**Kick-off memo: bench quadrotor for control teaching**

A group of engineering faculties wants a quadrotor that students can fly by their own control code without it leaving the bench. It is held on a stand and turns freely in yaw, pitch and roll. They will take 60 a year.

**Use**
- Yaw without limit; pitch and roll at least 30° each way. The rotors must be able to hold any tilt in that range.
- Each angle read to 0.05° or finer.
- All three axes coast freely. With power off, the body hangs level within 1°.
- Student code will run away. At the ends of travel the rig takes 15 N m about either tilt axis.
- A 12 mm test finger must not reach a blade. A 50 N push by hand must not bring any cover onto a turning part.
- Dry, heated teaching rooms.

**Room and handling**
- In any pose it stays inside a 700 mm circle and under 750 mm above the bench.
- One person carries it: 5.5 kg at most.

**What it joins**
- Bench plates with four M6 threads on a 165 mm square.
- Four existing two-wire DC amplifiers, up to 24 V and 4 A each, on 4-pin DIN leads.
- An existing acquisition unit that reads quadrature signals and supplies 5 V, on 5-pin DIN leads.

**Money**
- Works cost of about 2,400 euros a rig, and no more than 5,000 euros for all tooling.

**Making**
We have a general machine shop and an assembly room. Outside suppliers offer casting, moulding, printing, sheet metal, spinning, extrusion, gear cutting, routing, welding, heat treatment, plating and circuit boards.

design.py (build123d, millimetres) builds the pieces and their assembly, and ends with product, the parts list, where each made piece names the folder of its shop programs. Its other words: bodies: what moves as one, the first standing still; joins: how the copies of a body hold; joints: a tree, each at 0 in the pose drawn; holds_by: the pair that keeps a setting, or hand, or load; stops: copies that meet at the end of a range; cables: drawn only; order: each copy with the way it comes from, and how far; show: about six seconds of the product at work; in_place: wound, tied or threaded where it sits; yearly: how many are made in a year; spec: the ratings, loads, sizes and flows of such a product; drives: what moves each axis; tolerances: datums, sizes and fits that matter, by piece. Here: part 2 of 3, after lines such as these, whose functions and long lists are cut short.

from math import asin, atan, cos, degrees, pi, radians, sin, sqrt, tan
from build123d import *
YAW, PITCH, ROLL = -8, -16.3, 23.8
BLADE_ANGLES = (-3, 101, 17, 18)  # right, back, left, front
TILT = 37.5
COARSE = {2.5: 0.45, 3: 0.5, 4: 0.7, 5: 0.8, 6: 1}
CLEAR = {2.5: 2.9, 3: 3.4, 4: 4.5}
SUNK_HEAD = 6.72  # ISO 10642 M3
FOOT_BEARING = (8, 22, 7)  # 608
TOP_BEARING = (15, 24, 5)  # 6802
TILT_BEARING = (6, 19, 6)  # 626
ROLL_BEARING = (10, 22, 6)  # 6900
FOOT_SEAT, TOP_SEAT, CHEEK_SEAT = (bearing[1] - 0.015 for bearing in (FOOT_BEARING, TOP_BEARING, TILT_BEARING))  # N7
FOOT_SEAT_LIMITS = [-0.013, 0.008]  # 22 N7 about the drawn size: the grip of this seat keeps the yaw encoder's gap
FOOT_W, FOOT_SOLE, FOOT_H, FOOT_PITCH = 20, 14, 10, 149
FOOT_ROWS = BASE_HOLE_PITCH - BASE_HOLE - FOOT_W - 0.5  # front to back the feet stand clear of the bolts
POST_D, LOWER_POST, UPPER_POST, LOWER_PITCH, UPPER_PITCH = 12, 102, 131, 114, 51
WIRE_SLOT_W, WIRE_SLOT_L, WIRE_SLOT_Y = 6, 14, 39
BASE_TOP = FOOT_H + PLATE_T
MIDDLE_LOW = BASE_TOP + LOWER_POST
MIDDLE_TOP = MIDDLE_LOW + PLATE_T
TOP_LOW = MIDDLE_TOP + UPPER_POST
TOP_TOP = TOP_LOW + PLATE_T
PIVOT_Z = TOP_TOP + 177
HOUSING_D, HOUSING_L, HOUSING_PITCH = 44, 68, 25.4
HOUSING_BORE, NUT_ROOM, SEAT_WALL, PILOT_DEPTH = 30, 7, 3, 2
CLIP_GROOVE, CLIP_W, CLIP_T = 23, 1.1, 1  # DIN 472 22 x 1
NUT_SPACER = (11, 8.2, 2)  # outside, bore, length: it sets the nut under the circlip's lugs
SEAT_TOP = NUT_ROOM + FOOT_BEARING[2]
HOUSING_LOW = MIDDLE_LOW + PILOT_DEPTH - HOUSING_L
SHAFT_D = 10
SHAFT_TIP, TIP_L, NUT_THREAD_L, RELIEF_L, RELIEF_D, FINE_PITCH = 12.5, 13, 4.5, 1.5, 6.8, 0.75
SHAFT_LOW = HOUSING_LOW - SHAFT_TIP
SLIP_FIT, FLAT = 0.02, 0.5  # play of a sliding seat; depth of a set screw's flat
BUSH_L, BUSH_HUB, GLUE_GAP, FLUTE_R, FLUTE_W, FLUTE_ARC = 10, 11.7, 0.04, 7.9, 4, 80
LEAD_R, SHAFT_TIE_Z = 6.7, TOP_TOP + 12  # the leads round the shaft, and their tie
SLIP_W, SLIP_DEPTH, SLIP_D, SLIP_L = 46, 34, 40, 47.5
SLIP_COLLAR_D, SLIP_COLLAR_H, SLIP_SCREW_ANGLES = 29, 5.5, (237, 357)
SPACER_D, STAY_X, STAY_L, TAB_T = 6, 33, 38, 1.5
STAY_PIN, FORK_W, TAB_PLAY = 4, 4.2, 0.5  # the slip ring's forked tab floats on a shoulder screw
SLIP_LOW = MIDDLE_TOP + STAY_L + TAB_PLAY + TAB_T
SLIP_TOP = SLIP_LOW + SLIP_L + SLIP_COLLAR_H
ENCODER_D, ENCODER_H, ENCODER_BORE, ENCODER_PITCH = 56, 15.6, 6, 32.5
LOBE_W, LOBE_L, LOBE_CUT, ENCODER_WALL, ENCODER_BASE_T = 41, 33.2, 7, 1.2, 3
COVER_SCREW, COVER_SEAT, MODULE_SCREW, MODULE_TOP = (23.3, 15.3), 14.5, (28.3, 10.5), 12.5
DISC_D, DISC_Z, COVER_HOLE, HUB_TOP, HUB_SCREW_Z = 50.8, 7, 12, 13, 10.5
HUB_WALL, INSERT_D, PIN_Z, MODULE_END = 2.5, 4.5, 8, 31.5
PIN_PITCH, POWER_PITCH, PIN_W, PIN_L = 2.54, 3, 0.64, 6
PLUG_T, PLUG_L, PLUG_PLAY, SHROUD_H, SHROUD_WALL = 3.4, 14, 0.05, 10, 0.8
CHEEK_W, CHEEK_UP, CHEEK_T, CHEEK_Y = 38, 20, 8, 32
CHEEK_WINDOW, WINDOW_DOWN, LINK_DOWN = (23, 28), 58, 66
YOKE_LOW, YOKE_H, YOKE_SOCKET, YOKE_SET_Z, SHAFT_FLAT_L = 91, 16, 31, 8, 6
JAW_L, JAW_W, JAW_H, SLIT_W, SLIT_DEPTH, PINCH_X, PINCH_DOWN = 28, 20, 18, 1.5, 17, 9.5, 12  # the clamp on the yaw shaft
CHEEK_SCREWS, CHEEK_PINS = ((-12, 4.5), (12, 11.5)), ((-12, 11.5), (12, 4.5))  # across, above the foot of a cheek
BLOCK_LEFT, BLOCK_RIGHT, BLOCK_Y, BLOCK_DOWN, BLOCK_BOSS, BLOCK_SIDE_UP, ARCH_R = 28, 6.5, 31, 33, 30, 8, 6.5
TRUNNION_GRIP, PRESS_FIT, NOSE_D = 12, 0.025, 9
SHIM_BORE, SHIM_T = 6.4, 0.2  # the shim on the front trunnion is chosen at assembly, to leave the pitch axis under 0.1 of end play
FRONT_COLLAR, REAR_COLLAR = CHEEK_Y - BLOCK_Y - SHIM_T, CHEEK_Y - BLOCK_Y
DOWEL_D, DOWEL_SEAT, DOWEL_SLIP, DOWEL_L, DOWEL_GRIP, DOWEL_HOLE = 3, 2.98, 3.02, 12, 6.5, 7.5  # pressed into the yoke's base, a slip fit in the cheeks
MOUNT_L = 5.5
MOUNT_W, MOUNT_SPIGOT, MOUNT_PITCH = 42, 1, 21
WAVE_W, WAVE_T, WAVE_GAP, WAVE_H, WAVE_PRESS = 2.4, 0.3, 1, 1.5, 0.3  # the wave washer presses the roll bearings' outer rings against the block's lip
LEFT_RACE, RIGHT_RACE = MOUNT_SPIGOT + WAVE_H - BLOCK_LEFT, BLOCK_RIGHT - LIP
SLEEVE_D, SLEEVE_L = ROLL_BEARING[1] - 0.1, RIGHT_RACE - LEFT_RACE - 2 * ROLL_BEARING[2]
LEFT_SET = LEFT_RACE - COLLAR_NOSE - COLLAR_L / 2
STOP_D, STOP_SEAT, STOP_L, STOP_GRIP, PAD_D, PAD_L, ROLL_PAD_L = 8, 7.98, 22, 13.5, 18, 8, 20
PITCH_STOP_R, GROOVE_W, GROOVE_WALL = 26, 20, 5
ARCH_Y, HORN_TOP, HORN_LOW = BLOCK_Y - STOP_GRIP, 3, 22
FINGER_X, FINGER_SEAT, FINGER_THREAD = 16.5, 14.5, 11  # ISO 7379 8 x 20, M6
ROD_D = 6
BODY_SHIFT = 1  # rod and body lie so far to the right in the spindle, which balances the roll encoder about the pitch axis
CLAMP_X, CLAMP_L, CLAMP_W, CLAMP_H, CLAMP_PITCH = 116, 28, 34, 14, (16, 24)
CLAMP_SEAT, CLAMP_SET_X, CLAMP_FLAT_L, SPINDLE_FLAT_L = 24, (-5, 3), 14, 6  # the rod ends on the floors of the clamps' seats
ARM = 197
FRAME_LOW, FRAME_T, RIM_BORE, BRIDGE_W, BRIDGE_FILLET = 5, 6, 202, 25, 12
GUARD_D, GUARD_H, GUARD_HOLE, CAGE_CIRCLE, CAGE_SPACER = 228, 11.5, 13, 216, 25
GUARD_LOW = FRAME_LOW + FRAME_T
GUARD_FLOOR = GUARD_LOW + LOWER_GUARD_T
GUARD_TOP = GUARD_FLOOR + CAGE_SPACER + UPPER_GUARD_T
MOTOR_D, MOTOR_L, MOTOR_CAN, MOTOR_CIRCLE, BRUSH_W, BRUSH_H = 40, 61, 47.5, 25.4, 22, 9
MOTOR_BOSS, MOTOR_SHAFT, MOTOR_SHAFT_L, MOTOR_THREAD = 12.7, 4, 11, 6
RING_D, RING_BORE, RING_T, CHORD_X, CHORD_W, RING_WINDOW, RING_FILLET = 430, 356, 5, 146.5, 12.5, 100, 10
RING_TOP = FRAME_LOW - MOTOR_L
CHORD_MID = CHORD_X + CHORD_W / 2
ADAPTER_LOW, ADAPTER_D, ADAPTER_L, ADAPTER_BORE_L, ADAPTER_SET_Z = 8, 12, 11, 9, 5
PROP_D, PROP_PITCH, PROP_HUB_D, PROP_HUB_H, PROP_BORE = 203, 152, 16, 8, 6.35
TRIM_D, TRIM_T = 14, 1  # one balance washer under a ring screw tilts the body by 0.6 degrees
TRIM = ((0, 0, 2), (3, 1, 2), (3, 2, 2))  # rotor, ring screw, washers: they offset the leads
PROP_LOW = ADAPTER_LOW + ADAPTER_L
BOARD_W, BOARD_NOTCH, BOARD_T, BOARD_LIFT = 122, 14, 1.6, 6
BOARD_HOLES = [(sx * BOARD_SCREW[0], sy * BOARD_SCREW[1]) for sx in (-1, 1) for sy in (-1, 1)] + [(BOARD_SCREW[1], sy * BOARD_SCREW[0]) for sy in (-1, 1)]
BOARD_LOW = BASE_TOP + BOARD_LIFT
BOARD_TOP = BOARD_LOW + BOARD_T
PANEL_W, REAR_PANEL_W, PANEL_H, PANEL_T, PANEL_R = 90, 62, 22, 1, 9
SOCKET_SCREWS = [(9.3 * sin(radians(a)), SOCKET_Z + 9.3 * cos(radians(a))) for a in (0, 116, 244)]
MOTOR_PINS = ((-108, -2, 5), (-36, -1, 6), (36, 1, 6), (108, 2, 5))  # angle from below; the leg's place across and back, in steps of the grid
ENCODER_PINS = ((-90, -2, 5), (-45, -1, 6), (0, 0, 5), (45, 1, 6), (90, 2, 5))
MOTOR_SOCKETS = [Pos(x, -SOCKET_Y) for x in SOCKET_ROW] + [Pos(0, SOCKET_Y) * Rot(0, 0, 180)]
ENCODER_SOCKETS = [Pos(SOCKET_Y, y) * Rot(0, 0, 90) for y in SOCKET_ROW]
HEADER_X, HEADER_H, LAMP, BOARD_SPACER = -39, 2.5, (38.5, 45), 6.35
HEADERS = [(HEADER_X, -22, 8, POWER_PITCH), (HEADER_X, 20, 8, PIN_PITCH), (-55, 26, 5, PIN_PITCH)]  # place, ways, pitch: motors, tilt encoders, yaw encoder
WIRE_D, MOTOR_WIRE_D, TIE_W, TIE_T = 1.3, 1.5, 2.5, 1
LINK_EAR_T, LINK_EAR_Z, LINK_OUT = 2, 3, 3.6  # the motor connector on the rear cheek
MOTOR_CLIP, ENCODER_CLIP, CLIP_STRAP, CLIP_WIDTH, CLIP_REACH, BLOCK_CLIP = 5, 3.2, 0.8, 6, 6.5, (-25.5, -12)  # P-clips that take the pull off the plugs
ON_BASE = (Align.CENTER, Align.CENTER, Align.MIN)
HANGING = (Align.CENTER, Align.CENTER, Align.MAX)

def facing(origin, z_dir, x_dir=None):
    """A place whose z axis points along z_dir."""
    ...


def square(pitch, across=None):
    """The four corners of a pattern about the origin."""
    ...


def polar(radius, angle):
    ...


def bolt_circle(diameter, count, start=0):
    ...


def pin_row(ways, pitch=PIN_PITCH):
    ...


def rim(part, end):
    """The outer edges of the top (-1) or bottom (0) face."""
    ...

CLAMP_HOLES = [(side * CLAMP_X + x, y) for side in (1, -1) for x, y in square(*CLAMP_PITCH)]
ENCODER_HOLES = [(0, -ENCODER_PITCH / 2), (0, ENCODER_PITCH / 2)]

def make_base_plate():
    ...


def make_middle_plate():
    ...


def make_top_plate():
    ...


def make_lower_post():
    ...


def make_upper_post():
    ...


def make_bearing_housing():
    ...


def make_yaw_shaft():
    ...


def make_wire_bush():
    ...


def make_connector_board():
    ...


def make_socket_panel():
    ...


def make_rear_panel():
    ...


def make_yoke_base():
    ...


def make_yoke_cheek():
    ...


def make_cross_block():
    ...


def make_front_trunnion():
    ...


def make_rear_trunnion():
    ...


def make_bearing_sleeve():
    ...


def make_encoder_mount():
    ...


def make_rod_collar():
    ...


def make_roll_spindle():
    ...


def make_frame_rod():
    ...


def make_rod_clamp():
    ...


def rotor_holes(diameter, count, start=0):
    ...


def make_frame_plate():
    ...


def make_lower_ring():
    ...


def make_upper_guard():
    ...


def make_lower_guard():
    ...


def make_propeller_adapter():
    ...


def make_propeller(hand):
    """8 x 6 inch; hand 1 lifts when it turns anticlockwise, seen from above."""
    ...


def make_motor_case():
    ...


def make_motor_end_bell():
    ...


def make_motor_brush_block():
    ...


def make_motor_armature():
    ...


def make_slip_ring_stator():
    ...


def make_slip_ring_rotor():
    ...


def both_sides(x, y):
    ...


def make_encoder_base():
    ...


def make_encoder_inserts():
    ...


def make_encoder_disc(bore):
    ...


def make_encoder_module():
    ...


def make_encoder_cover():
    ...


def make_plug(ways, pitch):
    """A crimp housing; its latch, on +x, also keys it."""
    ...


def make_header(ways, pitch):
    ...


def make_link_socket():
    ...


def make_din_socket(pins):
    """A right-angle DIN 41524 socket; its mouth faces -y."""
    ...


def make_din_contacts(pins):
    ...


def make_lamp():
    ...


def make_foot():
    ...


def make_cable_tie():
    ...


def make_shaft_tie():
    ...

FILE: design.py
def make_lead_clip(bore):
    """A P-clip; the leads run along y."""
    with BuildPart() as clip:
        with BuildSketch(Plane.XZ):
            with Locations((CLIP_REACH, 0)):
                Rectangle(CLIP_REACH + CLIP_WIDTH / 2, 2 * CLIP_STRAP, align=(Align.MAX, Align.MIN))
            with Locations((CLIP_REACH, CLIP_STRAP + bore / 2)):
                Circle(bore / 2 + CLIP_STRAP)
                Circle(bore / 2, mode=Mode.SUBTRACT)
        extrude(amount=CLIP_WIDTH / 2, both=True)
        Hole(CLEAR[2.5] / 2)
    return clip.part


# ---------------------------------------------------------------- standard parts
def make_wave_washer():
    """An open ring of three waves, drawn a little into the spigot that presses them."""
    outside, bore, rise = SLEEVE_D, SLEEVE_D - 2 * WAVE_W, WAVE_H + WAVE_PRESS - WAVE_T
    with BuildPart() as washer:
        for angle in range(0, 121, 15):
            height = WAVE_T / 2 + rise * sin(radians(1.5 * angle)) ** 2
            with BuildSketch(Plane((*polar((outside + bore) / 4, angle), height), (*polar(1, angle), 0), (*polar(1, angle - 90), 0))):
                Rectangle((outside - bore) / 2, WAVE_T)
        wave = loft(mode=Mode.PRIVATE)
        with PolarLocations(0, 3):
            add(wave)
        Box(outside, WAVE_GAP, 2 * WAVE_H, align=(Align.MIN, Align.CENTER, Align.CENTER), mode=Mode.SUBTRACT)
    return washer.part


def make_hex_spacer(across, bore, length):
    with BuildPart() as spacer:
        with BuildSketch():
            RegularPolygon(across / 2, 6, major_radius=False)
            Circle(bore / 2, mode=Mode.SUBTRACT)
        extrude(amount=length)
    return spacer.part


def make_circlip():
    with BuildPart() as clip:
        with BuildSketch():
            Circle(CLIP_GROOVE / 2)
            with Locations((0.6, 0)):
                Circle(CLIP_GROOVE / 2 - 1.9, mode=Mode.SUBTRACT)
            with Locations(both_sides(8.7, 3.2)):
                Circle(2.1)
                Circle(1, mode=Mode.SUBTRACT)
            Rectangle(CLIP_GROOVE, 2.6, align=(Align.MIN, Align.CENTER), mode=Mode.SUBTRACT)
        extrude(amount=CLIP_T)
    return clip.part


def make_tube(outside, bore, length):
    with BuildPart() as tube:
        Cylinder(outside / 2, length, align=ON_BASE)
        Hole(bore / 2)
    return tube.part


def race(bore, outside):
    return round(bore + 0.32 * (outside - bore), 1)


def make_inner_ring(bore, outside, width):
    return make_tube(race(bore, outside), bore, width)


def make_outer_ring(bore, outside, width):
    with BuildPart() as ring:
        Cylinder(outside / 2, width, align=ON_BASE)
        chamfer(ring.edges().filter_by(GeomType.CIRCLE), 0.3)
        Hole(race(bore, outside) / 2 + 0.3)
    return ring.part


def make_dowel(diameter, length):
    with BuildPart() as dowel:
        Cylinder(diameter / 2, length, align=ON_BASE)
        chamfer(dowel.edges().filter_by(GeomType.CIRCLE), 0.3)
    return dowel.part


def make_nut(size, across, height):
    with BuildPart() as nut:
        Cylinder(across * 0.58, height, align=ON_BASE)
        chamfer(nut.edges().filter_by(GeomType.CIRCLE), across * 0.08)
        with BuildSketch():
            RegularPolygon(across / 2, 6, major_radius=False)
        extrude(amount=height, mode=Mode.INTERSECT)
        Hole(size / 2)
    return nut.part


def make_screw(size, length, head="none", head_d=0, head_h=0, key=0):
    """A "cap", "pan", "button", "sunk" or headless screw; without a key size it has a cross recess."""
    with BuildPart() as screw:
        Cylinder(size / 2, length, align=HANGING)
        chamfer(rim(screw, 0), 0.12 * size)
        if head == "sunk":
            Cone(size / 2, head_d / 2, (head_d - size) / 2, align=HANGING)
        elif head != "none":
            Cylinder(head_d / 2, head_h, align=ON_BASE)
            fillet(rim(screw, -1), head_h * {"cap": 0.1, "pan": 0.55, "button": 0.85}[head])
        with BuildSketch(Plane.XY.offset(head_h)):
            if key:
                RegularPolygon(key / 2, 6, major_radius=False)
            else:
                Rectangle(size, size / 4)
                Rectangle(size / 4, size)
        extrude(amount=-0.42 * size, mode=Mode.SUBTRACT)
    return screw.part


def make_sunk_screw(length):
    return make_screw(3, length, "sunk", SUNK_HEAD, 0, 2)


def make_cap_screw(size, length):
    return make_screw(size, length, "cap", {3: 5.5, 4: 7}[size], size, {3: 2.5, 4: 3}[size])


def make_pan_screw(size, length):
    return make_screw(size, length, "pan", *{2.2: (4.2, 1.8), 2.5: (5, 2.1), 3: (5.6, 2.4)}[size])


def make_button_screw(length):
    return make_screw(3, length, "button", 5.7, 1.65, 2)


def make_set_screw(size, length):
    return make_screw(size, length, key=size / 2)


def make_shoulder_screw(size, thread, shoulder_d, shoulder_l, head_d, head_h, key):
    """Its shoulder stands on z = 0."""
    with BuildPart() as screw:
        Cylinder(size / 2, thread, align=HANGING)
        chamfer(rim(screw, 0), 0.12 * size)
        Cylinder(shoulder_d / 2, shoulder_l, align=ON_BASE)
        with Locations((0, 0, shoulder_l)):
            Cylinder(head_d / 2, head_h, align=ON_BASE)
        chamfer(rim(screw, -1), 0.1 * head_h)
        with BuildSketch(Plane.XY.offset(shoulder_l + head_h)):
            RegularPolygon(key / 2, 6, major_radius=False)
        extrude(amount=-0.6 * head_h, mode=Mode.SUBTRACT)
    return screw.part


def make_propeller_screw():
    """ISO 7380-2 M4 x 8: its smooth, low head lies 9 mm under the guard's face."""
    button = make_screw(4, 8, "button", 7.6, 2.2, 2.5)
    with BuildPart() as screw:
        Cylinder(9.4 / 2, 0.5, align=ON_BASE)
        add(button)
    return screw.part


# ---------------------------------------------------------------- places
STAND = Location()
YOKE = Pos(0, 0, PIVOT_Z) * Rot(0, 0, YAW)
CROSS = YOKE * Rot(0, PITCH, 0)
AXLE = CROSS * Rot(ROLL, 0, 0)
FRAME = AXLE * Pos(BODY_SHIFT, 0)
SHAFT = Rot(0, 0, YAW)
BOARD = Pos(0, 0, BOARD_TOP)
FLIP = Rot(180, 0, 0)
X, Y, Z = Vector(1, 0, 0), Vector(0, 1, 0), Vector(0, 0, 1)
CAGES = [FRAME * Rot(0, 0, 90 * k) * Pos(ARM, 0, 0) for k in range(4)]  # right, back, left, front
MOTORS = [cage * Pos(0, 0, FRAME_LOW) for cage in CAGES]
ROTORS = [cage * Rot(0, 0, angle - 90 * k) for k, (cage, angle) in enumerate(zip(CAGES, BLADE_ANGLES))]
CHEEKS = [YOKE * facing(Y * side * CHEEK_Y, Y * side, X * -side) for side in (-1, 1)]  # front, rear
TRUNNIONS = [CROSS * facing(Y * side * BLOCK_Y, Y * side) for side in (-1, 1)]
MOUNT = CROSS * facing(X * -BLOCK_LEFT, -X, -Z)
ENCODERS = [facing(Z * HOUSING_LOW, -Z, -X), YOKE * facing(Y * -(CHEEK_Y + CHEEK_T), -Y, -Z), MOUNT * Pos(0, 0, MOUNT_L)]  # yaw, pitch, roll
ENCODER_PLUGS = [place * facing((MODULE_END, 0, PIN_Z), X, Z) for place in ENCODERS]
LINK = YOKE * facing((0, CHEEK_Y + CHEEK_T + LINK_OUT, -LINK_DOWN - LINK_EAR_Z), Z, Y)
LINK_PLUG = LINK * Pos(0, 0, HEADER_H)
ROLL_BEARINGS = [CROSS * facing(X * RIGHT_RACE, -X), CROSS * facing(X * LEFT_RACE, X)]
SPINDLE = AXLE * facing((0, 0, 0), X, -Z)
FINGER = AXLE * facing((FINGER_X, 0, -FINGER_SEAT), -Z)
CLAMPS = [FRAME * Rot(0, 0, turn) * Pos(CLAMP_X, 0) for turn in (0, 180)]
STOP_PINS = [CROSS * facing((0, side * ARCH_Y, -PITCH_STOP_R), Y * side) for side in (-1, 1)]
CHEEK_DOWELS = [cheek * Pos(x, z - YOKE_LOW, -DOWEL_GRIP) for cheek in CHEEKS for x, z in CHEEK_PINS]
SOCKETS = [BOARD * place for place in MOTOR_SOCKETS + ENCODER_SOCKETS]
PANELS = [SOCKETS[k] * facing((0, 0, 0), -Y, X) for k in (1, 5, 3)]  # front, right, rear
BOARD_HEADERS = [BOARD * Pos(x, y) * Rot(0, 0, 180) for x, y, *_ in HEADERS]  # the latches face outward
# Clips: the motor loop beside the pitch axis, the pitch lead under its plug, and the roll lead on both sides of the pitch joint
CLIPS = [YOKE * facing((-ENCODER_PITCH / 2, CHEEK_Y + CHEEK_T, 0), Y, -Z), YOKE * facing((ENCODER_PITCH / 2, -CHEEK_Y - CHEEK_T, -LINK_DOWN), -Y, -X),
         YOKE * facing((-ENCODER_PITCH / 2, -CHEEK_Y, -LINK_DOWN), Y, -X), CROSS * facing((-BLOCK_RIGHT, *BLOCK_CLIP), -X, Y)]
TIES = [FRAME * Rot(0, 0, turn) * Pos(CHORD_MID, along, RING_TOP) for turn, along in ((0, 8), (90, -45), (90, 30), (180, -8), (180, -40), (270, -30))]

POST_SCREWS = [Pos(*p, FOOT_H) * FLIP for p in square(LOWER_PITCH)] + [Pos(*p, MIDDLE_TOP) for p in square(LOWER_PITCH)]
POST_SCREWS += [Pos(*p, MIDDLE_LOW) * FLIP for p in square(UPPER_PITCH)] + [Pos(*p, TOP_TOP) for p in square(UPPER_PITCH)]
POST_SCREWS += [Pos(*p, MIDDLE_TOP) for p in square(HOUSING_PITCH)] + [Pos(STAY_X, 0, MIDDLE_LOW) * FLIP]
PANEL_SCREWS = [socket * facing((x, -PANEL_T, z), -Y) for socket in SOCKETS for x, z in SOCKET_SCREWS]
STAY_SCREW = Pos(STAY_X, 0, MIDDLE_TOP + STAY_L)
SLIP_SCREWS = [SHAFT * Rot(0, 0, a) * facing((SHAFT_D / 2 + 8, 0, SLIP_LOW + SLIP_L + 3), X) for a in SLIP_SCREW_ANGLES]
YOKE_SCREW = YOKE * facing((SHAFT_D / 2 - FLAT + 12, 0, YOKE_SET_Z - YOKE_LOW), X)
PINCH_SCREWS = [YOKE * facing((x, -JAW_W / 2, -YOKE_LOW - PINCH_DOWN), -Y) for x in (-PINCH_X, PINCH_X)]
LINK_SCREWS = [LINK * facing((LINK_EAR_T - LINK_OUT, y, LINK_EAR_Z), X) for _, y in ENCODER_HOLES]
COLLAR_SCREW = AXLE * facing((LEFT_SET, ROLL_BEARING[0] / 2 + 3, 0), Y)
SPINDLE_SCREW = AXLE * facing((FINGER_X, ROD_D / 2 - FLAT + 6, 0), Y)
ROD_SCREWS = [clamp * facing((x, 0, FLAT - ROD_D / 2 - 6), -Z) for clamp in CLAMPS for x in CLAMP_SET_X]
HUB_SCREWS = [disc * facing((-bore / 2 - 3, 0, HUB_SCREW_Z), -X) for disc, bore in zip(ENCODERS, (ENCODER_BORE, ENCODER_BORE, ROLL_BEARING[0]))]
RING_HOLES = {(k // 4, k % 4): FRAME * Pos(*p, RING_TOP - RING_T) * FLIP for k, p in enumerate(rotor_holes(MOTOR_CIRCLE, 4, 45))}
TRIM_WASHERS = [RING_HOLES[rotor, hole] * Pos(0, 0, k * TRIM_T) for rotor, hole, count in TRIM for k in range(count)]
TRIM_SCREWS = [RING_HOLES[rotor, hole] * Pos(0, 0, count * TRIM_T) for rotor, hole, count in TRIM]
RING_SCREWS = [place for key, place in RING_HOLES.items() if key not in [trim[:2] for trim in TRIM]]
ADAPTER_SCREWS = [rotor * facing((side * (MOTOR_SHAFT / 2 + 4) - FLAT * (side > 0), 0, ADAPTER_LOW + ADAPTER_SET_Z), X * side) for rotor in ROTORS for side in (1, -1)]

if __name__ == "__main__":
    foot, lower_post, upper_post, sunk_screw = make_foot(), make_lower_post(), make_upper_post(), make_sunk_screw(16)
    motor_socket, motor_contacts = make_din_socket(MOTOR_PINS), make_din_contacts(MOTOR_PINS)
    encoder_socket, encoder_contacts = make_din_socket(ENCODER_PINS), make_din_contacts(ENCODER_PINS)
    socket_panel, panel_screw = make_socket_panel(), make_pan_screw(2.2, 6.5)
    board_spacer, board_screw = make_hex_spacer(BOARD_SPACER, 3.2, BOARD_LIFT), make_pan_screw(3, 12)
    motor_plug, encoder_plug, encoder_inserts = make_plug(8, POWER_PITCH), make_plug(5, PIN_PITCH), make_encoder_inserts()
    encoder_base, encoder_disc, encoder_module, encoder_cover = make_encoder_base(), make_encoder_disc(ENCODER_BORE), make_encoder_module(), make_encoder_cover()
    base_screw, module_screw, cover_screw = make_pan_screw(2.5, 8), make_pan_screw(2.5, 12), make_pan_screw(2.5, 14)
    hub_screw, short_set_screw, slip_screw, rod_screw = make_set_screw(3, 3), make_set_screw(3, 4), make_set_screw(3, 8), make_set_screw(5, 6)
    tilt_inner, tilt_outer = make_inner_ring(*TILT_BEARING), make_outer_ring(*TILT_BEARING)
    roll_inner, roll_outer, mount_screw = make_inner_ring(*ROLL_BEARING), make_outer_ring(*ROLL_BEARING), make_sunk_screw(12)
    cheek, dowel, clamp = make_yoke_cheek(), make_dowel(DOWEL_D, DOWEL_L), make_rod_clamp()
    stop_pin, pad = make_dowel(STOP_D, STOP_L), make_tube(PAD_D, STOP_D + GLUE_GAP, PAD_L)
    m3x8, m3x12, m3x16, m4x16, m4x20 = (make_cap_screw(*size) for size in ((3, 8), (3, 12), (3, 16), (4, 16), (4, 20)))
    lower_guard, upper_guard, cage_spacer, cage_screw = make_lower_guard(), make_upper_guard(), make_tube(SPACER_D, 3, CAGE_SPACER), make_button_screw(16)
    motor_case, end_bell, brush_block, armature = make_motor_case(), make_motor_end_bell(), make_motor_brush_block(), make_motor_armature()
    adapter, propeller, pusher = make_propeller_adapter(), make_propeller(1), make_propeller(-1)
    propeller_screw, ring_screw, tie = make_propeller_screw(), make_button_screw(10), make_cable_tie()
    lead_clip, trim_washer, trim_screw = make_lead_clip(ENCODER_CLIP), make_tube(TRIM_D, 3.2, TRIM_T), make_button_screw(12)
    assembly = Compound(children=[
        Pos(0, 0, FOOT_H) * make_base_plate(),  # Base plate-1
        *[Pos(p) * foot for p in square(FOOT_PITCH, FOOT_ROWS)],  # Foot
        *[Pos(*p, BASE_TOP) * lower_post for p in square(LOWER_PITCH)],  # Lower post
        Pos(0, 0, MIDDLE_LOW) * make_middle_plate(),  # Middle plate-1
        *[Pos(*p, MIDDLE_TOP) * upper_post for p in square(UPPER_PITCH)],  # Upper post
        Pos(0, 0, TOP_LOW) * make_top_plate(),  # Top plate-1
        *[place * sunk_screw for place in POST_SCREWS],  # Pedestal screw
        *[Pos(*p, BASE_TOP) * board_spacer for p in BOARD_HOLES],  # Board spacer
        Pos(0, 0, BOARD_LOW) * make_connector_board(),  # Connector board-1
        *[BOARD * Pos(p) * board_screw for p in BOARD_HOLES],  # Board screw
        *[place * motor_socket for place in SOCKETS[:4]],  # Motor socket
        *[place * motor_contacts for place in SOCKETS[:4]],  # Motor socket contacts
        *[place * encoder_socket for place in SOCKETS[4:]],  # Encoder socket
        *[place * encoder_contacts for place in SOCKETS[4:]],  # Encoder socket contacts
        *[place * socket_panel for place in PANELS[:2]],  # Socket panel
        PANELS[2] * make_rear_panel(),  # Rear panel-1
        *[place * panel_screw for place in PANEL_SCREWS],  # Panel screw
        BOARD * Pos(LAMP) * make_lamp(),  # Lamp-1
        BOARD_HEADERS[0] * make_header(8, POWER_PITCH),  # Motor header-1
        BOARD_HEADERS[1] * make_header(8, PIN_PITCH),  # Slip ring header-1
        BOARD_HEADERS[2] * make_header(5, PIN_PITCH),  # Yaw header-1
        BOARD_HEADERS[0] * Pos(0, 0, HEADER_H) * motor_plug,  # Motor plug-1
        BOARD_HEADERS[1] * Pos(0, 0, HEADER_H) * make_plug(8, PIN_PITCH),  # Slip ring plug-1
        BOARD_HEADERS[2] * Pos(0, 0, HEADER_H) * encoder_plug,  # Yaw lead plug-1
        Pos(0, 0, HOUSING_LOW) * make_bearing_housing(),  # Bearing housing-1
        Pos(0, 0, HOUSING_LOW + NUT_ROOM) * make_outer_ring(*FOOT_BEARING),  # Foot bearing outer-1
        Pos(0, 0, HOUSING_LOW + NUT_ROOM) * make_inner_ring(*FOOT_BEARING),  # Foot bearing inner-1
        Pos(0, 0, HOUSING_LOW + NUT_ROOM - CLIP_T) * make_circlip(),  # Foot circlip-1
        Pos(0, 0, TOP_TOP - TOP_BEARING[2]) * make_outer_ring(*TOP_BEARING),  # Top bearing outer-1
        Pos(0, 0, TOP_TOP - TOP_BEARING[2]) * make_inner_ring(*TOP_BEARING),  # Top bearing inner-1
        SHAFT * Pos(0, 0, SHAFT_LOW) * make_yaw_shaft(),  # Yaw shaft-1
        SHAFT * Pos(0, 0, HOUSING_LOW + NUT_ROOM) * FLIP * make_tube(*NUT_SPACER),  # Nut spacer-1
        SHAFT * Pos(0, 0, HOUSING_LOW + NUT_ROOM - NUT_SPACER[2]) * FLIP * make_nut(8, 13, 4),  # Shaft nut-1
        SHAFT * Pos(0, 0, TOP_TOP) * make_wire_bush(),  # Wire bush-1
        SHAFT * Pos(0, 0, SHAFT_TIE_Z) * make_shaft_tie(),  # Shaft tie-1
        Pos(0, 0, SLIP_LOW) * make_slip_ring_stator(),  # Slip ring stator-1
        SHAFT * Pos(0, 0, SLIP_LOW) * make_slip_ring_rotor(),  # Slip ring rotor-1
        *[place * slip_screw for place in SLIP_SCREWS],  # Slip ring screw
        Pos(STAY_X, 0, MIDDLE_TOP) * make_tube(SPACER_D, 3, STAY_L),  # Slip ring stay-1
        STAY_SCREW * make_shoulder_screw(3, 5, STAY_PIN, TAB_T + 2 * TAB_PLAY, 6, 2, 2),  # Stay screw-1
        *[place * encoder_base for place in ENCODERS],  # Encoder base
        *[place * encoder_inserts for place in ENCODERS],  # Encoder inserts
        *[place * Pos(*p, ENCODER_BASE_T) * base_screw for place in ENCODERS for p in ENCODER_HOLES],  # Encoder base screw
        *[place * encoder_disc for place in ENCODERS[:2]],  # Encoder disc
        ENCODERS[2] * make_encoder_disc(ROLL_BEARING[0]),  # Roll encoder disc-1
        *[place * hub_screw for place in HUB_SCREWS],  # Hub screw
        *[place * encoder_module for place in ENCODERS],  # Encoder module
        *[place * Pos(*p, MODULE_TOP) * module_screw for place in ENCODERS for p in both_sides(*MODULE_SCREW)],  # Module screw
        *[place * encoder_cover for place in ENCODERS],  # Encoder cover
        *[place * Pos(*p, COVER_SEAT) * cover_screw for place in ENCODERS for p in both_sides(*COVER_SCREW)],  # Cover screw
        *[place * encoder_plug for place in ENCODER_PLUGS],  # Encoder plug
        YOKE * Pos(0, 0, -YOKE_LOW) * make_yoke_base(),  # Yoke base-1
        YOKE_SCREW * make_set_screw(4, 12),  # Yoke set screw-1
        *[place * m4x20 for place in PINCH_SCREWS],  # Pinch screw
        *[place * cheek for place in CHEEKS],  # Yoke cheek
        *[place * dowel for place in CHEEK_DOWELS],  # Cheek dowel
        *[place * Pos(x, z - YOKE_LOW, CHEEK_T) * m4x16 for place in CHEEKS for x, z in CHEEK_SCREWS],  # Cheek screw
        LINK * make_link_socket(),  # Harness socket-1
        *[place * base_screw for place in LINK_SCREWS],  # Harness socket screw
        LINK_PLUG * motor_plug,  # Harness plug-1
        CLIPS[0] * make_lead_clip(MOTOR_CLIP),  # Motor lead clip-1

        *[place * lead_clip for place in CLIPS[1:]],  # Encoder lead clip
        *[place * Pos(0, 0, 2 * CLIP_STRAP) * base_screw for place in CLIPS],  # Clip screw
        *[place * tilt_outer for place in CHEEKS],  # Tilt bearing outer
        *[place * tilt_inner for place in CHEEKS],  # Tilt bearing inner
        *[place * roll_outer for place in ROLL_BEARINGS],  # Roll bearing outer
        *[place * roll_inner for place in ROLL_BEARINGS],  # Roll bearing inner
        CROSS * make_cross_block(),  # Cross block-1
        TRUNNIONS[0] * make_front_trunnion(),  # Front trunnion-1
        TRUNNIONS[1] * make_rear_trunnion(),  # Rear trunnion-1
        TRUNNIONS[0] * Pos(0, 0, FRONT_COLLAR) * make_tube(NOSE_D, SHIM_BORE, SHIM_T),  # Tilt shim-1
        *[place * stop_pin for place in STOP_PINS],  # Stop pin
        *[place * Pos(0, 0, STOP_L - PAD_L) * pad for place in STOP_PINS],  # Stop pad
        CROSS * facing(X * (LEFT_RACE + ROLL_BEARING[2]), X) * make_bearing_sleeve(),  # Bearing sleeve-1
        CROSS * facing(X * LEFT_RACE, -X) * make_wave_washer(),  # Wave washer-1
        MOUNT * make_encoder_mount(),  # Encoder mount-1
        *[MOUNT * Pos(*p, MOUNT_L) * mount_screw for p in square(MOUNT_PITCH)],  # Mount screw
        SPINDLE * Pos(0, 0, BODY_SHIFT) * make_frame_rod(),  # Frame rod-1
        SPINDLE * make_roll_spindle(),  # Roll spindle-1
        SPINDLE_SCREW * make_set_screw(6, 6),  # Spindle screw-1
        FINGER * make_shoulder_screw(6, FINGER_THREAD, STOP_D - SLIP_FIT, ROLL_PAD_L, 13, 5.5, 4),  # Roll stop screw-1
        FINGER * make_tube(PAD_D, STOP_D, ROLL_PAD_L),  # Roll stop pad-1
        AXLE * facing(X * LEFT_RACE, -X, Y) * make_rod_collar(),  # Rod collar-1
        COLLAR_SCREW * hub_screw,  # Collar screw-1
        *[place * clamp for place in CLAMPS],  # Rod clamp
        *[place * rod_screw for place in ROD_SCREWS],  # Rod set screw
        FRAME * Pos(0, 0, FRAME_LOW) * make_frame_plate(),  # Frame plate-1
        *[FRAME * Pos(*p, GUARD_LOW) * m3x16 for p in CLAMP_HOLES],  # Clamp screw
        *[cage * Pos(0, 0, GUARD_LOW) * lower_guard for cage in CAGES],  # Lower guard
        *[FRAME * Pos(*p, GUARD_FLOOR) * cage_spacer for p in rotor_holes(CAGE_CIRCLE, 4)],  # Cage spacer
        *[FRAME * Pos(*p, FRAME_LOW) * FLIP * cage_screw for p in rotor_holes(CAGE_CIRCLE, 4)],  # Lower cage screw
        *[cage * Pos(0, 0, GUARD_TOP) * FLIP * upper_guard for cage in CAGES],  # Upper guard
        *[FRAME * Pos(*p, GUARD_TOP) * m3x8 for p in rotor_holes(CAGE_CIRCLE, 4)],  # Upper cage screw
        *[place * motor_case for place in MOTORS],  # Motor case
        *[place * end_bell for place in MOTORS],  # Motor end bell
        *[place * brush_block for place in MOTORS],  # Motor brush block
        *[rotor * Pos(0, 0, FRAME_LOW) * armature for rotor in ROTORS],  # Motor armature
        *[FRAME * Pos(*p, GUARD_FLOOR) * m3x12 for p in rotor_holes(MOTOR_CIRCLE, 4, 45)],  # Motor screw
        FRAME * Pos(0, 0, RING_TOP - RING_T) * make_lower_ring(),  # Lower ring-1
        *[place * ring_screw for place in RING_SCREWS],  # Ring screw
        *[place * trim_washer for place in TRIM_WASHERS],  # Trim washer
        *[place * trim_screw for place in TRIM_SCREWS],  # Trim screw
        *[rotor * Pos(0, 0, ADAPTER_LOW) * adapter for rotor in ROTORS],  # Propeller adapter
        *[place * short_set_screw for place in ADAPTER_SCREWS],  # Adapter screw
        *[rotor * Pos(0, 0, PROP_LOW) * propeller for rotor in ROTORS[0::2]],  # Propeller
        *[rotor * Pos(0, 0, PROP_LOW) * pusher for rotor in ROTORS[1::2]],  # Pusher propeller
        *[rotor * Pos(0, 0, PROP_LOW + PROP_HUB_H) * propeller_screw for rotor in ROTORS],  # Propeller screw
        *[place * tie for place in TIES],  # Cable tie
    ])


# ---------------------------------------------------------------- wiring
def at(place, point=(0, 0, 0)):
    return [round(v, 2) for v in (place * Pos(point)).position]


def way(place, direction=Z):
    return [round(v, 5) for v in (place * Pos(direction)).position - place.position]


def wire(colour, points, d=WIRE_D):
    return {"d": d, "finish": f"{colour} plastic", "through": [[body, at(place, p)] for body, place, p in points]}


def abreast(k, count, body, place, stations):
    """Points of the k-th of count wires that lie side by side; a station is (middle, step to the next wire)."""
    return [(body, place, Vector(middle) + Vector(step) * (k - (count - 1) / 2)) for middle, step in stations]


def clipped(k, count, body, clip, sense):
    """Points of the k-th of count wires that pass a clip in a bundle, along its y (sense 1) or against it."""
    bore, d = (MOTOR_CLIP, MOTOR_WIRE_D) if count == 8 else (ENCODER_CLIP, WIRE_D)
    x, z = (bolt_circle(bore - d, min(count, 7), 45) + [(0, 0)])[k]
    return [(body, clip, (CLIP_REACH + x, sense * y, CLIP_STRAP + bore / 2 + z)) for y in (-CLIP_WIDTH / 2 - 1, 0, CLIP_WIDTH / 2 + 1)]


def stator_lead(k, header):
    """From the slip ring through a slot of the middle plate to a plug on the board."""
    x, y, _, pitch = header
    side, plug_top = (-1 if y < 0 else 1), BOARD_TOP + HEADER_H + PLUG_L
    stations = [((0, 15, SLIP_LOW), (1.35, 0, 0)), ((0, 17, 154), (1.3, 0.4, 0)), ((0, 31, 140), (0.7, 1.2, 0.4)),
                ((0, WIRE_SLOT_Y, MIDDLE_TOP + 2), (0, 1.4, 0)), ((0, WIRE_SLOT_Y, MIDDLE_LOW - 3), (0, 1.4, 0)),
                ((-1.5, 38, 88), (0.8, 1.2, 0)), ((-6, 37, 70), (1.5, 0.6, -0.6)), ((-20, 34, 59), (0.5, 1.3, -0.7)),
                ((-34, 25, 55), (0, 2, -0.4)), ((x, side * y, plug_top + 4), (0, pitch, 0)), ((x, side * y, plug_top), (0, pitch, 0))]
    return [(body, place, (p.X, side * p.Y, p.Z)) for body, place, p in abreast(k, 8, "stand", STAND, stations)]


def yaw_lead(k):
    """One core of the flat lead from the yaw encoder to its header."""
    arch = [((-57, 2, 47.5), (1, 1.1, 0)), ((-60, 12, 53), (1.3, 0.1, 0)), ((-57, 22, 52), (0.9, 1.2, 0.5))]
    return into_plug("stand", ENCODER_PLUGS[0], k, range(5))[::-1] + abreast(k, 5, "stand", STAND, arch) + into_plug("stand", BOARD_HEADERS[2] * Pos(0, 0, HEADER_H), 4 - k, range(5))


def rotor_lead(k, middle, bow=0):
    """From the slip ring's collar up the shaft and through a flute of the wire bush."""
    levels = ((SLIP_TOP, 0), (SLIP_TOP + 16, bow), (TOP_LOW - 9, 0), (TOP_LOW - 3, 0), (TOP_TOP - 3, 0), (TOP_TOP + 3, 0), (SHAFT_TIE_Z - 2, 0), (SHAFT_TIE_Z + 2, 0))
    return [("yoke", SHAFT, (*polar(LEAD_R + out, middle + (k - 3.5) * 11.2), z)) for z, out in levels]


def into_plug(body, plug, k, pins=(0, 2, 3, 4)):
    """The last two points of an encoder lead: ground, A, 5 V, B."""
    return [(body, plug, (0, pin_row(5)[pins[k]], PLUG_L + rise)) for rise in (4, 0)]


def pitch_lead(k):
    """Its spare length hangs in a loop to the right of the yoke, under a clip."""
    loop = [((5, -12, -148), (1.4, 0, 0)), ((12, -26, -144), (1.4, 0, 0)), ((23, -37, -162), (1.3, -0.4, 0.4)), ((33, -36, -178), (0.6, -1.2, 0.4)), ((39.5, -34, -185.5), (0, -1.4, 0)),
            ((46, -33, -187.5), (0, -1.4, 0)), ((50.5, -33, -182), (0, -1.4, 0)), ((48, -34, -173), (0, -1.4, 0)), ((40, -36, -159.5), (0.3, -1.4, 0.2)), ((18, -45, -115), (1.2, -1, 0.4)),
            ((7, -47, -90), (1.4, 0, 0)), ((6.5, -45, -78), (1.4, 0, 0))]
    return rotor_lead(4 + k, 270) + abreast(k, 4, "yoke", YOKE, loop) + clipped(3 - k, 4, "yoke", CLIPS[1], -1) + into_plug("yoke", ENCODER_PLUGS[1], k)


def roll_lead(k):
    """Up beside the yoke's base to a clip on the front cheek, and in a slack loop past the pitch axis to a clip on the cross block."""
    rise = [((-6, -10, -140), (1.4, -0.4, 0)), ((-18, -23, -115), (1.4, 0, 0)), ((-24, -28, -94), (1.4, 0, 0)), ((-23.5, -29, -80), (1.4, 0, 0))]
    slack = [((-27, -30, -53), (1.2, 0, 0.8)), ((-40, -32, -39), (1.2, 0, 0.6))]
    over = [((-30, -30, -8), (1.4, 0, 0)), ((-22, -26, 3), (0.5, 0, -1.4)), ((-12.5, -21, 1), (-1, 0, -1))]
    under = [((-11, -16, -26), (1.4, 0, 0)), ((-21, -8, -42), (0.6, 1.3, 0)), ((-28.5, -2, -53), (0, 1.8, 0)), ((-34, -0.5, -57), (0, 2.2, 0)), ((-39.2, 0.5, -54.5), (0, 2.8, 0))]
    return (rotor_lead(k, 270) + abreast(k, 4, "yoke", YOKE, rise) + clipped(k, 4, "yoke", CLIPS[2], 1) + abreast(k, 4, "yoke", YOKE, slack)
            + abreast(k, 4, "cross", CROSS, over) + clipped(k, 4, "cross", CLIPS[3], 1) + abreast(k, 4, "cross", CROSS, under) + into_plug("cross", ENCODER_PLUGS[2], k))


def motor_feed(k):
    socket_y, socket_z = CHEEK_Y + CHEEK_T + LINK_OUT, -LINK_DOWN - LINK_EAR_Z
    stations = [((0, 12, -138), (-1.4, 0, 0)), ((0, 34, -110), (-1.4, 0, 0)), ((0, socket_y + 2.5, -90), (-1.4, 0, 0)), ((0, socket_y + 2, -79), (-1.9, 0, 0)),
                ((0, socket_y, socket_z - 3), (-POWER_PITCH, 0, 0)), ((0, socket_y, socket_z), (-POWER_PITCH, 0, 0))]
    return rotor_lead(k, 90, 2) + abreast(k, 8, "yoke", YOKE, stations)


# The ways of the twisted pairs on the lower ring, from the left chord to the right, back, left and front motor
RING_WAYS = [[(-148, 33), (-150.5, 42), (-150, 75), (-135, 122), (-106, 150), (-70, 151), (-30, 150.5), (10, 152), (45, 152.5), (80, 154), (122, 148), (148, 110), (153, 50), (151, 20), (153, 8), (162, 0.5)],
             [(-151, 29), (-154.5, 42), (-154.5, 76), (-139, 125), (-108, 154.5), (-70, 155), (-30, 154.5), (-10, 155), (-1.5, 162)],
             [(-145, 17.5), (-151.5, 14), (-155.5, 8), (-162, 1.5)],
             [(-144, 12), (-150.5, 7), (-151, -9), (-156, -30), (-163, -62), (-146, -94), (-124, -140), (-96, -176), (-64, -164), (-30, -153), (-10, -154), (-1.5, -162)]]


def motor_lead(rotor, strand, twist=24):
    """From the plug on the yoke through a clip beside the pitch axis, in a slack loop to the ring, and twisted along it to a brush block; a pusher's pair ends crossed."""
    k, crossed = 2 * rotor + strand, rotor % 2
    path = Edge.make_spline([Vector(x, y, RING_TOP + 1.8) for x, y in RING_WAYS[rotor]])
    steps = 4 * round(path.length / twist) + 2 * crossed
    twisted = []
    for i in range(steps + 1):
        turn = radians(90 * i + 180 * strand)
        twisted.append(("frame", FRAME, path.position_at(i / steps) + (path.tangent_at(i / steps).cross(Z) * cos(turn) + Z * sin(turn)) * 0.8))
    pin = (4 - 2 * rotor) % 8 + strand  # the plug's ways run left, back, right, front, as the board's do from J8.8 down; red is the fused pole
    leaving = abreast(pin, 8, "yoke", LINK_PLUG, [((0, 0, PLUG_L + rise), (0, POWER_PITCH, 0)) for rise in (0, 4)])
    leaving += abreast(pin, 8, "yoke", YOKE, [((1, 44, -32), (-1.7, 0, 0)), ((-1, 44, -16), (-1.2, 0, -1))]) + clipped(pin, 8, "yoke", CLIPS[0], 1)
    loop = abreast(k, 8, "cross", CROSS, [((-40, 45, -12), (0.9, 0, -1.3)), ((-54, 47, -48), (1.5, -0.5, -0.3)), ((-68, 42, -82), (1, -1.3, 0.2)), ((-94, 27, -86), (0.3, -1.8, 0))])
    arriving = abreast(k, 8, "frame", FRAME, [((-118, 15, -64), (0, -2.2, 0)), ((-136, 19, -51), (0, -2.6, 0))])
    motor = [("frame", MOTORS[rotor], (-MOTOR_D / 2 - gap, 1.6 * (strand ^ crossed) - 0.8, -MOTOR_CAN - 5 - drop)) for gap, drop in ((5, 1.2), (0, 0))]
    return leaving + loop + arriving + twisted + motor


MOTOR_COLOURS = ("black", "white", "blue", "violet", "yellow", "grey", "green", "red")
SIGNAL_COLOURS = ("red", "violet", "blue", "white", "yellow", "green", "brown", "orange")


# ---------------------------------------------------------------- product
def copies(name, first, last=None):
    return [f"{name}-{k}" for k in range(first, (last or first) + 1)]


def put(names, place=STAND, direction=Z, travel=30):
    return {"put": names, "from": way(place, direction), "travel": travel}


def each(name, places, first=1, travel=20):
    """One step for each copy, along its own axis."""
    return [put(copies(name, first + k), place, travel=travel) for k, place in enumerate(places)]


def bearing(kind, k):
    return copies(f"{kind} bearing outer", k) + copies(f"{kind} bearing inner", k)


def encoder_fixed(k):
    return [*(f"Encoder {part}-{k}" for part in ("base", "inserts", "module", "cover", "plug")), *(c for name in ("Encoder base screw", "Module screw", "Cover screw") for c in copies(name, 2 * k - 1, 2 * k))]


def encoder_steps(k, disc, travel):
    place = ENCODERS[k - 1]
    return [put(copies("Encoder base", k) + copies("Encoder inserts", k), place, travel=travel), put(copies("Encoder base screw", 2 * k - 1, 2 * k), place), put([disc], place, travel=travel),
            put(copies("Hub screw", k), place, -X), put(copies("Encoder module", k), place, X, 20), put(copies("Module screw", 2 * k - 1, 2 * k), place),
            put(copies("Encoder cover", k), place, travel=travel), put(copies("Cover screw", 2 * k - 1, 2 * k), place)]


def made(folder, material="aluminium 6061-T6", finish="aluminium"):
    return {"folder": folder, "material": material, "finish": finish}


def bought(name, material, finish, grams, **more):
    return {"bought": name, "material": material, "finish": finish, "grams": grams, **more}


def threads(size, places, z_from, z_to, male=False):
    return [{"male": male, "d": size, "pitch": COARSE[size], "from": [*p, z_from], "to": [*p, z_to]} for p in places]


def radial_threads(size, angles, z, outside, inside):
    return [{"male": False, "d": size, "pitch": COARSE[size], "from": [*polar(outside, a), z], "to": [*polar(inside, a), z]} for a in angles]


BLACK, BLUE, STAINLESS = "#232427 anodised aluminium", "#24479a anodised aluminium", "stainless steel"
MOTOR = "brushed DC motor 12 V, 40 x 61, 0.83 ohm, 0.0182 N m/A"
SLIP_RING = "through-bore slip ring, 16 ways of 5 A, bore 10"
ENCODER = "optical kit encoder 56 mm, 2048 lines, 5 V 85 mA"
ROTOR_NAMES = ("right rotor", "back rotor", "left rotor", "front rotor")
PROPELLERS = ("Propeller-1", "Pusher propeller-1", "Propeller-2", "Pusher propeller-2")
BLACK_SCREWS = ("Clamp screw", "Rod set screw", "Yoke set screw", "Collar screw", "Spindle screw", "Adapter screw", "Hub screw", "Cover screw")
MOTOR_HOLES = bolt_circle(MOTOR_CIRCLE, 4, 45)
BOARD_PLUGS = (("Motor plug-1", "Motor header-1"), ("Slip ring plug-1", "Slip ring header-1"), ("Yaw lead plug-1", "Yaw header-1"))
LEAD_CLIPS = ("Motor lead clip-1", *copies("Encoder lead clip", 1, 3))


def spin(turns):
    """Neighbours turn opposite ways, so that all four lift."""
    return {name: 360 * turns * (-1) ** k for k, name in enumerate(ROTOR_NAMES)}


product = {
    "name": "Quadrotor on a three-axis pivot",
    "yearly": 60,
    "pieces": {
        "Base plate": made("base_plate", finish=BLACK),
        "Middle plate": made("middle_plate", finish=BLACK),
        "Top plate": made("top_plate", finish=BLACK),
        "Lower post": made("lower_post", finish=BLACK),
        "Upper post": made("upper_post", finish=BLACK),
        "Bearing housing": made("bearing_housing"),
        "Yaw shaft": {**made("yaw_shaft", "stainless steel 303", STAINLESS),
                      "threads": [{"male": True, "d": FOOT_BEARING[0], "pitch": FINE_PITCH, "from": [0, 0, TIP_L], "to": [0, 0, TIP_L + NUT_THREAD_L]}]},
        "Wire bush": made("wire_bush"),
        "Connector board": made("connector_board", "FR4", "black plastic"),
        "Socket panel": made("socket_panel", "aluminium 5052-H32", BLACK),
        "Rear panel": made("rear_panel", "aluminium 5052-H32", BLACK),
        "Yoke base": made("yoke_base"),
        "Yoke cheek": made("yoke_cheek"),
        "Cross block": made("cross_block"),
        "Front trunnion": made("front_trunnion", "stainless steel 303", STAINLESS),
        "Rear trunnion": made("rear_trunnion", "stainless steel 303", STAINLESS),
        "Bearing sleeve": made("bearing_sleeve"),
        "Encoder mount": made("encoder_mount"),
        "Rod collar": made("rod_collar"),
        "Roll spindle": made("roll_spindle", "aluminium 7075-T6"),
        "Frame rod": made("frame_rod", "stainless steel 420", "polished stainless steel"),
        "Rod clamp": made("rod_clamp", finish=BLACK),
        "Frame plate": made("frame_plate", "PC", "clear"),
        "Lower ring": made("lower_ring", "PC", "clear"),
        "Upper guard": made("upper_guard", finish=BLUE),
        "Lower guard": made("lower_guard", finish=BLUE),
        "Propeller adapter": made("propeller_adapter"),
        "Foot": bought("self-adhesive square foot 20 x 10", "rubber", "dark grey rubber", 3.5),
        "Board spacer": bought("hexagon spacer 6.35 x 3.2 x 6", "aluminium", "aluminium", 0.4),
        "Nut spacer": bought("round spacer 11 x 8.2 x 2", "steel", "steel", 0.7),
        "Stay screw": bought("shoulder screw 4 x 2.5, M3", "alloy steel 42CrMo4", "blackened steel", 1, threads=threads(3, [(0, 0)], 0, -5, True)),
        "Slip ring stay": bought("round standoff M3 x 38, 6 across", "aluminium", BLACK, 2.3, threads=threads(3, [(0, 0)], 0, STAY_L)),
        "Cage spacer": bought("round standoff M3 x 25, 6 across", "aluminium", "aluminium", 1.5, threads=threads(3, [(0, 0)], 0, CAGE_SPACER)),
        "Motor socket": bought("DIN 41524 4-pin right-angle PCB socket, 4 A", "PBT-GF30", "black plastic", 4.5),
        "Motor socket contacts": bought("DIN 41524 4-pin right-angle PCB socket, 4 A", "brass", "nickel", 1),
        "Encoder socket": bought("DIN 41524 5-pin right-angle PCB socket", "PBT-GF30", "black plastic", 4.5),
        "Encoder socket contacts": bought("DIN 41524 5-pin right-angle PCB socket", "brass", "nickel", 1),
        "Lamp": {"bought": "LED 5", "finish": "green plastic"},
        "Motor header": bought("shrouded latch header 8-way 3.0, 7 A", "PA6", "black plastic", 1.5),
        "Slip ring header": bought("shrouded latch header 8-way 2.54", "PA6", "black plastic", 1.2),
        "Yaw header": bought("shrouded latch header 5-way 2.54", "PA6", "black plastic", 0.8),
        "Motor plug": bought("latching crimp plug 8-way 3.0, 7 A", "PA6", "black plastic", 1.8),
        "Slip ring plug": bought("latching crimp plug 8-way 2.54", "PA6", "black plastic", 1.5),
        "Harness plug": bought("latching crimp plug 8-way 3.0, 7 A", "PA6", "black plastic", 1.8),
        "Harness socket": bought("shrouded latch socket with ears 8-way 3.0, 7 A", "PA6", "black plastic", 2.5),
        "Yaw lead plug": bought("latching crimp plug 5-way 2.54", "PA6", "black plastic", 1),
        "Encoder plug": bought("latching crimp plug 5-way 2.54", "PA6", "black plastic", 1),
        "Motor lead clip": bought("P-clip for a bundle of 5", "PA6", "black plastic", 0.2),
        "Encoder lead clip": bought("P-clip for a bundle of 3.2", "PA6", "black plastic", 0.15),
        "Slip ring stator": bought(SLIP_RING, "PBT-GF30", "black plastic", 95),
        "Slip ring rotor": bought(SLIP_RING, "aluminium", "dark grey plastic", 50, threads=radial_threads(3, SLIP_SCREW_ANGLES, SLIP_L + 3, SLIP_COLLAR_D / 2, SHAFT_D / 2)),
        "Encoder base": bought(f"base of {ENCODER}", "PC", "black plastic", 10),
        "Encoder inserts": bought(f"base of {ENCODER}", "brass", "nickel", 1, threads=threads(2.5, both_sides(*COVER_SCREW) + both_sides(*MODULE_SCREW), ENCODER_BASE_T, 0)),
        **{name: bought(f"hub and film disc of {ENCODER}, bore {bore}", "aluminium", "aluminium", grams, threads=radial_threads(3, [180], HUB_SCREW_Z, bore / 2 + HUB_WALL, bore / 2))
           for name, bore, grams in (("Encoder disc", ENCODER_BORE, 4), ("Roll encoder disc", ROLL_BEARING[0], 4.5))},
        "Encoder module": bought(f"read head of {ENCODER}", "PC", "#5a2f22 plastic", 5),
        "Encoder cover": bought(f"cover of {ENCODER}", "PC", "black plastic", 9),
        "Motor case": bought(MOTOR, "steel", "zinc steel", 135, threads=threads(3, MOTOR_HOLES, 0, -MOTOR_THREAD)),
        "Motor end bell": bought(MOTOR, "zinc", "#d8d9b4 zinc", 40, threads=threads(3, MOTOR_HOLES, -MOTOR_L, MOTOR_THREAD - MOTOR_L)),
        "Motor brush block": bought(MOTOR, "PA6-GF30", "black plastic", 5),
        "Motor armature": bought(MOTOR, "steel", "steel", 100),
        "Propeller": bought("propeller 8 x 6 inch, right hand", "PA6-GF30", "#b4bcc4 plastic", 9),
        "Pusher propeller": bought("propeller 8 x 6 inch, left hand", "PA6-GF30", "#b4bcc4 plastic", 9),
        "Propeller screw": bought("flanged button head screw ISO 7380-2 M4 x 8 with nylon locking patch", "stainless steel 304", STAINLESS, 1.4, threads=threads(4, [(0, 0)], 0, -8, True)),
        "Trim washer": bought("balance washer 14 x 3.2 x 1", "stainless steel 304", STAINLESS, 1.15),
        "Tilt shim": bought("shim washer 9 x 6.4 x 0.2, from a set in steps of 0.1", "stainless steel 304", STAINLESS, 0.05),
        "Stop pad": bought("polyurethane buffer sleeve 18 x 8 x 8, 80 Shore A", "TPU", "black rubber", 2),
        "Roll stop pad": bought("polyurethane buffer sleeve 18 x 8 x 20, 80 Shore A", "TPU", "black rubber", 5),
        "Stop pin": bought("hardened dowel pin ISO 8734 8 x 22", "bearing steel 100Cr6", "steel", 8.6),
        "Roll stop screw": bought("shoulder screw ISO 7379 8 x 20, M6, 12.9", "alloy steel 42CrMo4", "blackened steel", 15, threads=threads(6, [(0, 0)], 0, -FINGER_THREAD, True)),
        "Wave washer": bought("wave washer for a bearing of 22, gap type, strip 2.4 x 0.3, free height 2.8, 60 N at 1.5", "spring steel", "blackened steel", 0.35, flexible=True),
        "Foot circlip": bought("internal circlip DIN 472 22 x 1", "spring steel", "blackened steel", 1.1, flexible=True),
        "Shaft tie": bought("cable tie 2.5 x 100", "PA6", "black plastic", 0.2, flexible=True),
        "Cable tie": bought("cable tie 2.5 x 100", "PA6", "black plastic", 0.2, flexible=True),
        **{name: {"bought": standard, "finish": "blackened steel" if name in BLACK_SCREWS else STAINLESS if name.endswith("screw") else "steel"} for standard, names in {
            "BEARING 608": ("Foot bearing outer", "Foot bearing inner"),
            "BEARING 6802": ("Top bearing outer", "Top bearing inner"),
            "BEARING 626": ("Tilt bearing outer", "Tilt bearing inner"),
            "BEARING 6900": ("Roll bearing outer", "Roll bearing inner"),
            "ISO10642 M3x12": ("Mount screw",),
            "ISO10642 M3x16": ("Pedestal screw",),
            "ISO7380 M3x16": ("Lower cage screw",),
            "ISO4762 M3x8": ("Upper cage screw",),
            "ISO7380 M3x10": ("Ring screw",),
            "ISO7380 M3x12": ("Trim screw",),
            "ISO4762 M3x12": ("Motor screw",),
            "ISO4762 M3x16": ("Clamp screw",),
            "ISO4762 M4x16": ("Cheek screw",),
            "ISO4762 M4x20": ("Pinch screw",),
            "ISO7045 M3x12": ("Board screw",),
            "ISO7045 M2.5x8": ("Encoder base screw", "Harness socket screw", "Clip screw"),
            "ISO7045 M2.5x12": ("Module screw",),
            "ISO7045 M2.5x14": ("Cover screw",),
            "TAPPING 2.2x6.5": ("Panel screw",),
            "ISO4026 M3x3": ("Hub screw", "Collar screw"),
            "ISO4026 M3x4": ("Adapter screw",),
            "ISO4026 M3x8": ("Slip ring screw",),
            "ISO4026 M4x12": ("Yoke set screw",),
            "ISO4026 M5x6": ("Rod set screw",),
            "ISO4026 M6x6": ("Spindle screw",),
            "ISO2338 3x12": ("Cheek dowel",),
            "ISO4035 M8x0.75": ("Shaft nut",),
        }.items() for name in names},
    },
    "bodies": {
        "stand": ["Base plate-1"],
        "yoke": ["Yaw shaft-1", "Shaft nut-1", "Nut spacer-1", "Wire bush-1", "Shaft tie-1", "Foot bearing inner-1", "Top bearing inner-1", "Slip ring rotor-1", *copies("Slip ring screw", 1, 2),
                 "Encoder disc-1", "Hub screw-1", "Yoke base-1", "Yoke set screw-1", *copies("Pinch screw", 1, 2), *copies("Yoke cheek", 1, 2), *copies("Cheek dowel", 1, 4), *copies("Cheek screw", 1, 4),
                 *copies("Tilt bearing outer", 1, 2), *encoder_fixed(2), "Harness socket-1", "Harness plug-1", *copies("Harness socket screw", 1, 2), *LEAD_CLIPS[:3], *copies("Clip screw", 1, 3)],
        "cross": ["Cross block-1", "Front trunnion-1", "Rear trunnion-1", "Tilt shim-1", *copies("Tilt bearing inner", 1, 2), "Encoder disc-2", "Hub screw-2", *copies("Stop pin", 1, 2), *copies("Stop pad", 1, 2),
                  *copies("Roll bearing outer", 1, 2), "Bearing sleeve-1", "Wave washer-1", "Encoder mount-1", *copies("Mount screw", 1, 4), *encoder_fixed(3), LEAD_CLIPS[3], "Clip screw-4"],
        "frame": ["Frame plate-1", "Lower ring-1", "Frame rod-1", "Roll spindle-1", "Spindle screw-1", "Roll stop screw-1", "Roll stop pad-1", "Rod collar-1", "Collar screw-1",
                  "Roll encoder disc-1", "Hub screw-3", *copies("Roll bearing inner", 1, 2), *copies("Cable tie", 1, len(TIES)), *copies("Rod clamp", 1, 2), *copies("Rod set screw", 1, 4),
                  *(c for name in ("Lower guard", "Upper guard", "Motor case", "Motor end bell", "Motor brush block") for c in copies(name, 1, 4)),
                  *copies("Clamp screw", 1, 8), *copies("Ring screw", 1, len(RING_SCREWS)), *copies("Trim screw", 1, len(TRIM)), *copies("Trim washer", 1, len(TRIM_WASHERS)),
                  *(c for name in ("Cage spacer", "Lower cage screw", "Upper cage screw", "Motor screw") for c in copies(name, 1, 16))],
        **{name: [f"Motor armature-{k}", f"Propeller adapter-{k}", *copies("Adapter screw", 2 * k - 1, 2 * k), PROPELLERS[k - 1], f"Propeller screw-{k}"]
           for k, name in enumerate(ROTOR_NAMES, 1)},
    },
    "joins": [
        *([c, "Base plate-1", "glue"] for c in copies("Foot", 1, 4)),
        *([c, "Connector board-1", "solder"] for c in copies("Motor socket contacts", 1, 4) + copies("Encoder socket contacts", 1, 3) + [header for _, header in BOARD_PLUGS] + ["Lamp-1"]),
        *([f"{kind} socket contacts-{k}", f"{kind} socket-{k}", "press"] for kind, count in (("Motor", 4), ("Encoder", 3)) for k in range(1, count + 1)),
        *([f"Encoder inserts-{k}", f"Encoder base-{k}", "press"] for k in (1, 2, 3)),
        *([plug, header, "snap"] for plug, header in BOARD_PLUGS),
        *([f"Encoder plug-{k}", f"Encoder module-{k}", "snap"] for k in (1, 2, 3)),
        ["Harness plug-1", "Harness socket-1", "snap"],
        ["Foot bearing outer-1", "Bearing housing-1", "press"],
        ["Top bearing outer-1", "Top plate-1", "press"],
        ["Top bearing inner-1", "Wire bush-1", "press"],
        ["Wire bush-1", "Yaw shaft-1", "glue"],
        ["Yoke base-1", "Yaw shaft-1", "clamp"],
        *([f"Tilt bearing outer-{k}", f"Yoke cheek-{k}", "press"] for k in (1, 2)),
        *([c, "Yoke base-1", "press"] for c in copies("Cheek dowel", 1, 4)),
        *([c, "Cross block-1", "press"] for c in ["Front trunnion-1", "Rear trunnion-1", *copies("Stop pin", 1, 2)]),
        *([f"Stop pad-{k}", f"Stop pin-{k}", "glue"] for k in (1, 2)),
        ["Frame rod-1", "Roll spindle-1", "glue"],
        ["Foot circlip-1", "Bearing housing-1", "snap"],
        ["Shaft tie-1", "Yaw shaft-1", "tie"],
        *([c, "Lower ring-1", "tie"] for c in copies("Cable tie", 1, len(TIES))),
    ],
    "joints": [
        {"name": "yaw", "type": "hinge", "on": "stand", "moves": "yoke", "at": at(YOKE), "axis": way(YOKE)},
        # Pitch and roll run free: the rotors' thrust holds the pose, and without it the body swings back to level
        {"name": "pitch", "type": "hinge", "on": "yoke", "moves": "cross", "at": at(YOKE), "axis": way(YOKE, Y), "range": [-TILT - PITCH, TILT - PITCH], "holds_by": "load"},
        {"name": "roll", "type": "hinge", "on": "cross", "moves": "frame", "at": at(YOKE), "axis": way(CROSS, X), "range": [-TILT - ROLL, TILT - ROLL], "holds_by": "load"},
        *({"name": name, "type": "hinge", "on": "frame", "moves": name, "at": [*place.position], "axis": way(place)} for name, place in zip(ROTOR_NAMES, MOTORS)),
    ],
    "stops": [
        *({"joint": "pitch", "at": side * TILT - PITCH, "between": ["Stop pad-1", "Yoke cheek-1"]} for side in (-1, 1)),
        *({"joint": "roll", "at": side * TILT - ROLL, "between": ["Roll stop pad-1", "Cross block-1"]} for side in (-1, 1)),
    ],
    "tolerances": {"Bearing housing": {"features": [{"at": [FOOT_SEAT / 2, 0, (NUT_ROOM + SEAT_TOP) / 2], "size": FOOT_SEAT_LIMITS}]}},
    "drives": [{"joint": name, "by": [f"Motor case-{k}", f"Motor armature-{k}"], "rated": 0.043, "peak": 0.073, "speed": 36600} for k, name in enumerate(ROTOR_NAMES, 1)],
    # Supply: the amplifiers and the acquisition unit stand apart; the stop button on the amplifiers cuts all four channels.
    # One rail of 5 V, 0.27 A, from the acquisition unit: sockets J5 to J7, which also return channels A and B. It feeds the lamp,
    #   the yaw encoder (header J10, white lead), and the pitch and roll encoders (header J9 - rear bundle - ways 9 to 16 - front flute).
    # A lead keeps its colour through the slip ring. Motors, fused pole first: left black and white (J8.8, 7), back blue and violet (6, 5), right yellow and grey (4, 3), front green and red (2, 1).
    #   Encoder pins 1 (ground), 3 (A), 4 (5 V) and 5 (B): roll red, violet, blue, white (J9.1 to 4); pitch yellow, green, brown, orange (J9.5 to 8).
    "cables": [
        *(wire(colour, stator_lead(k, HEADERS[0])) for k, colour in enumerate(MOTOR_COLOURS)),
        *(wire(colour, stator_lead(k, HEADERS[1])) for k, colour in enumerate(SIGNAL_COLOURS)),
        *(wire("white", yaw_lead(k)) for k in range(5)),
        *(wire(colour, motor_feed(k)) for k, colour in enumerate(MOTOR_COLOURS)),
        *(wire(colour, roll_lead(k)) for k, colour in enumerate(SIGNAL_COLOURS[:4])),
        *(wire(colour, pitch_lead(k)) for k, colour in enumerate(SIGNAL_COLOURS[4:])),
        *(wire(colour, motor_lead(rotor, strand), MOTOR_WIRE_D) for rotor in range(4) for strand, colour in enumerate(("red", "black"))),
    ],
    "order": [
        {"group": "base", "steps": [
            put(["Base plate-1"]), put(copies("Foot", 1, 4), direction=-Z), put(copies("Lower post", 1, 4)), put(copies("Pedestal screw", 1, 4), direction=-Z)]},
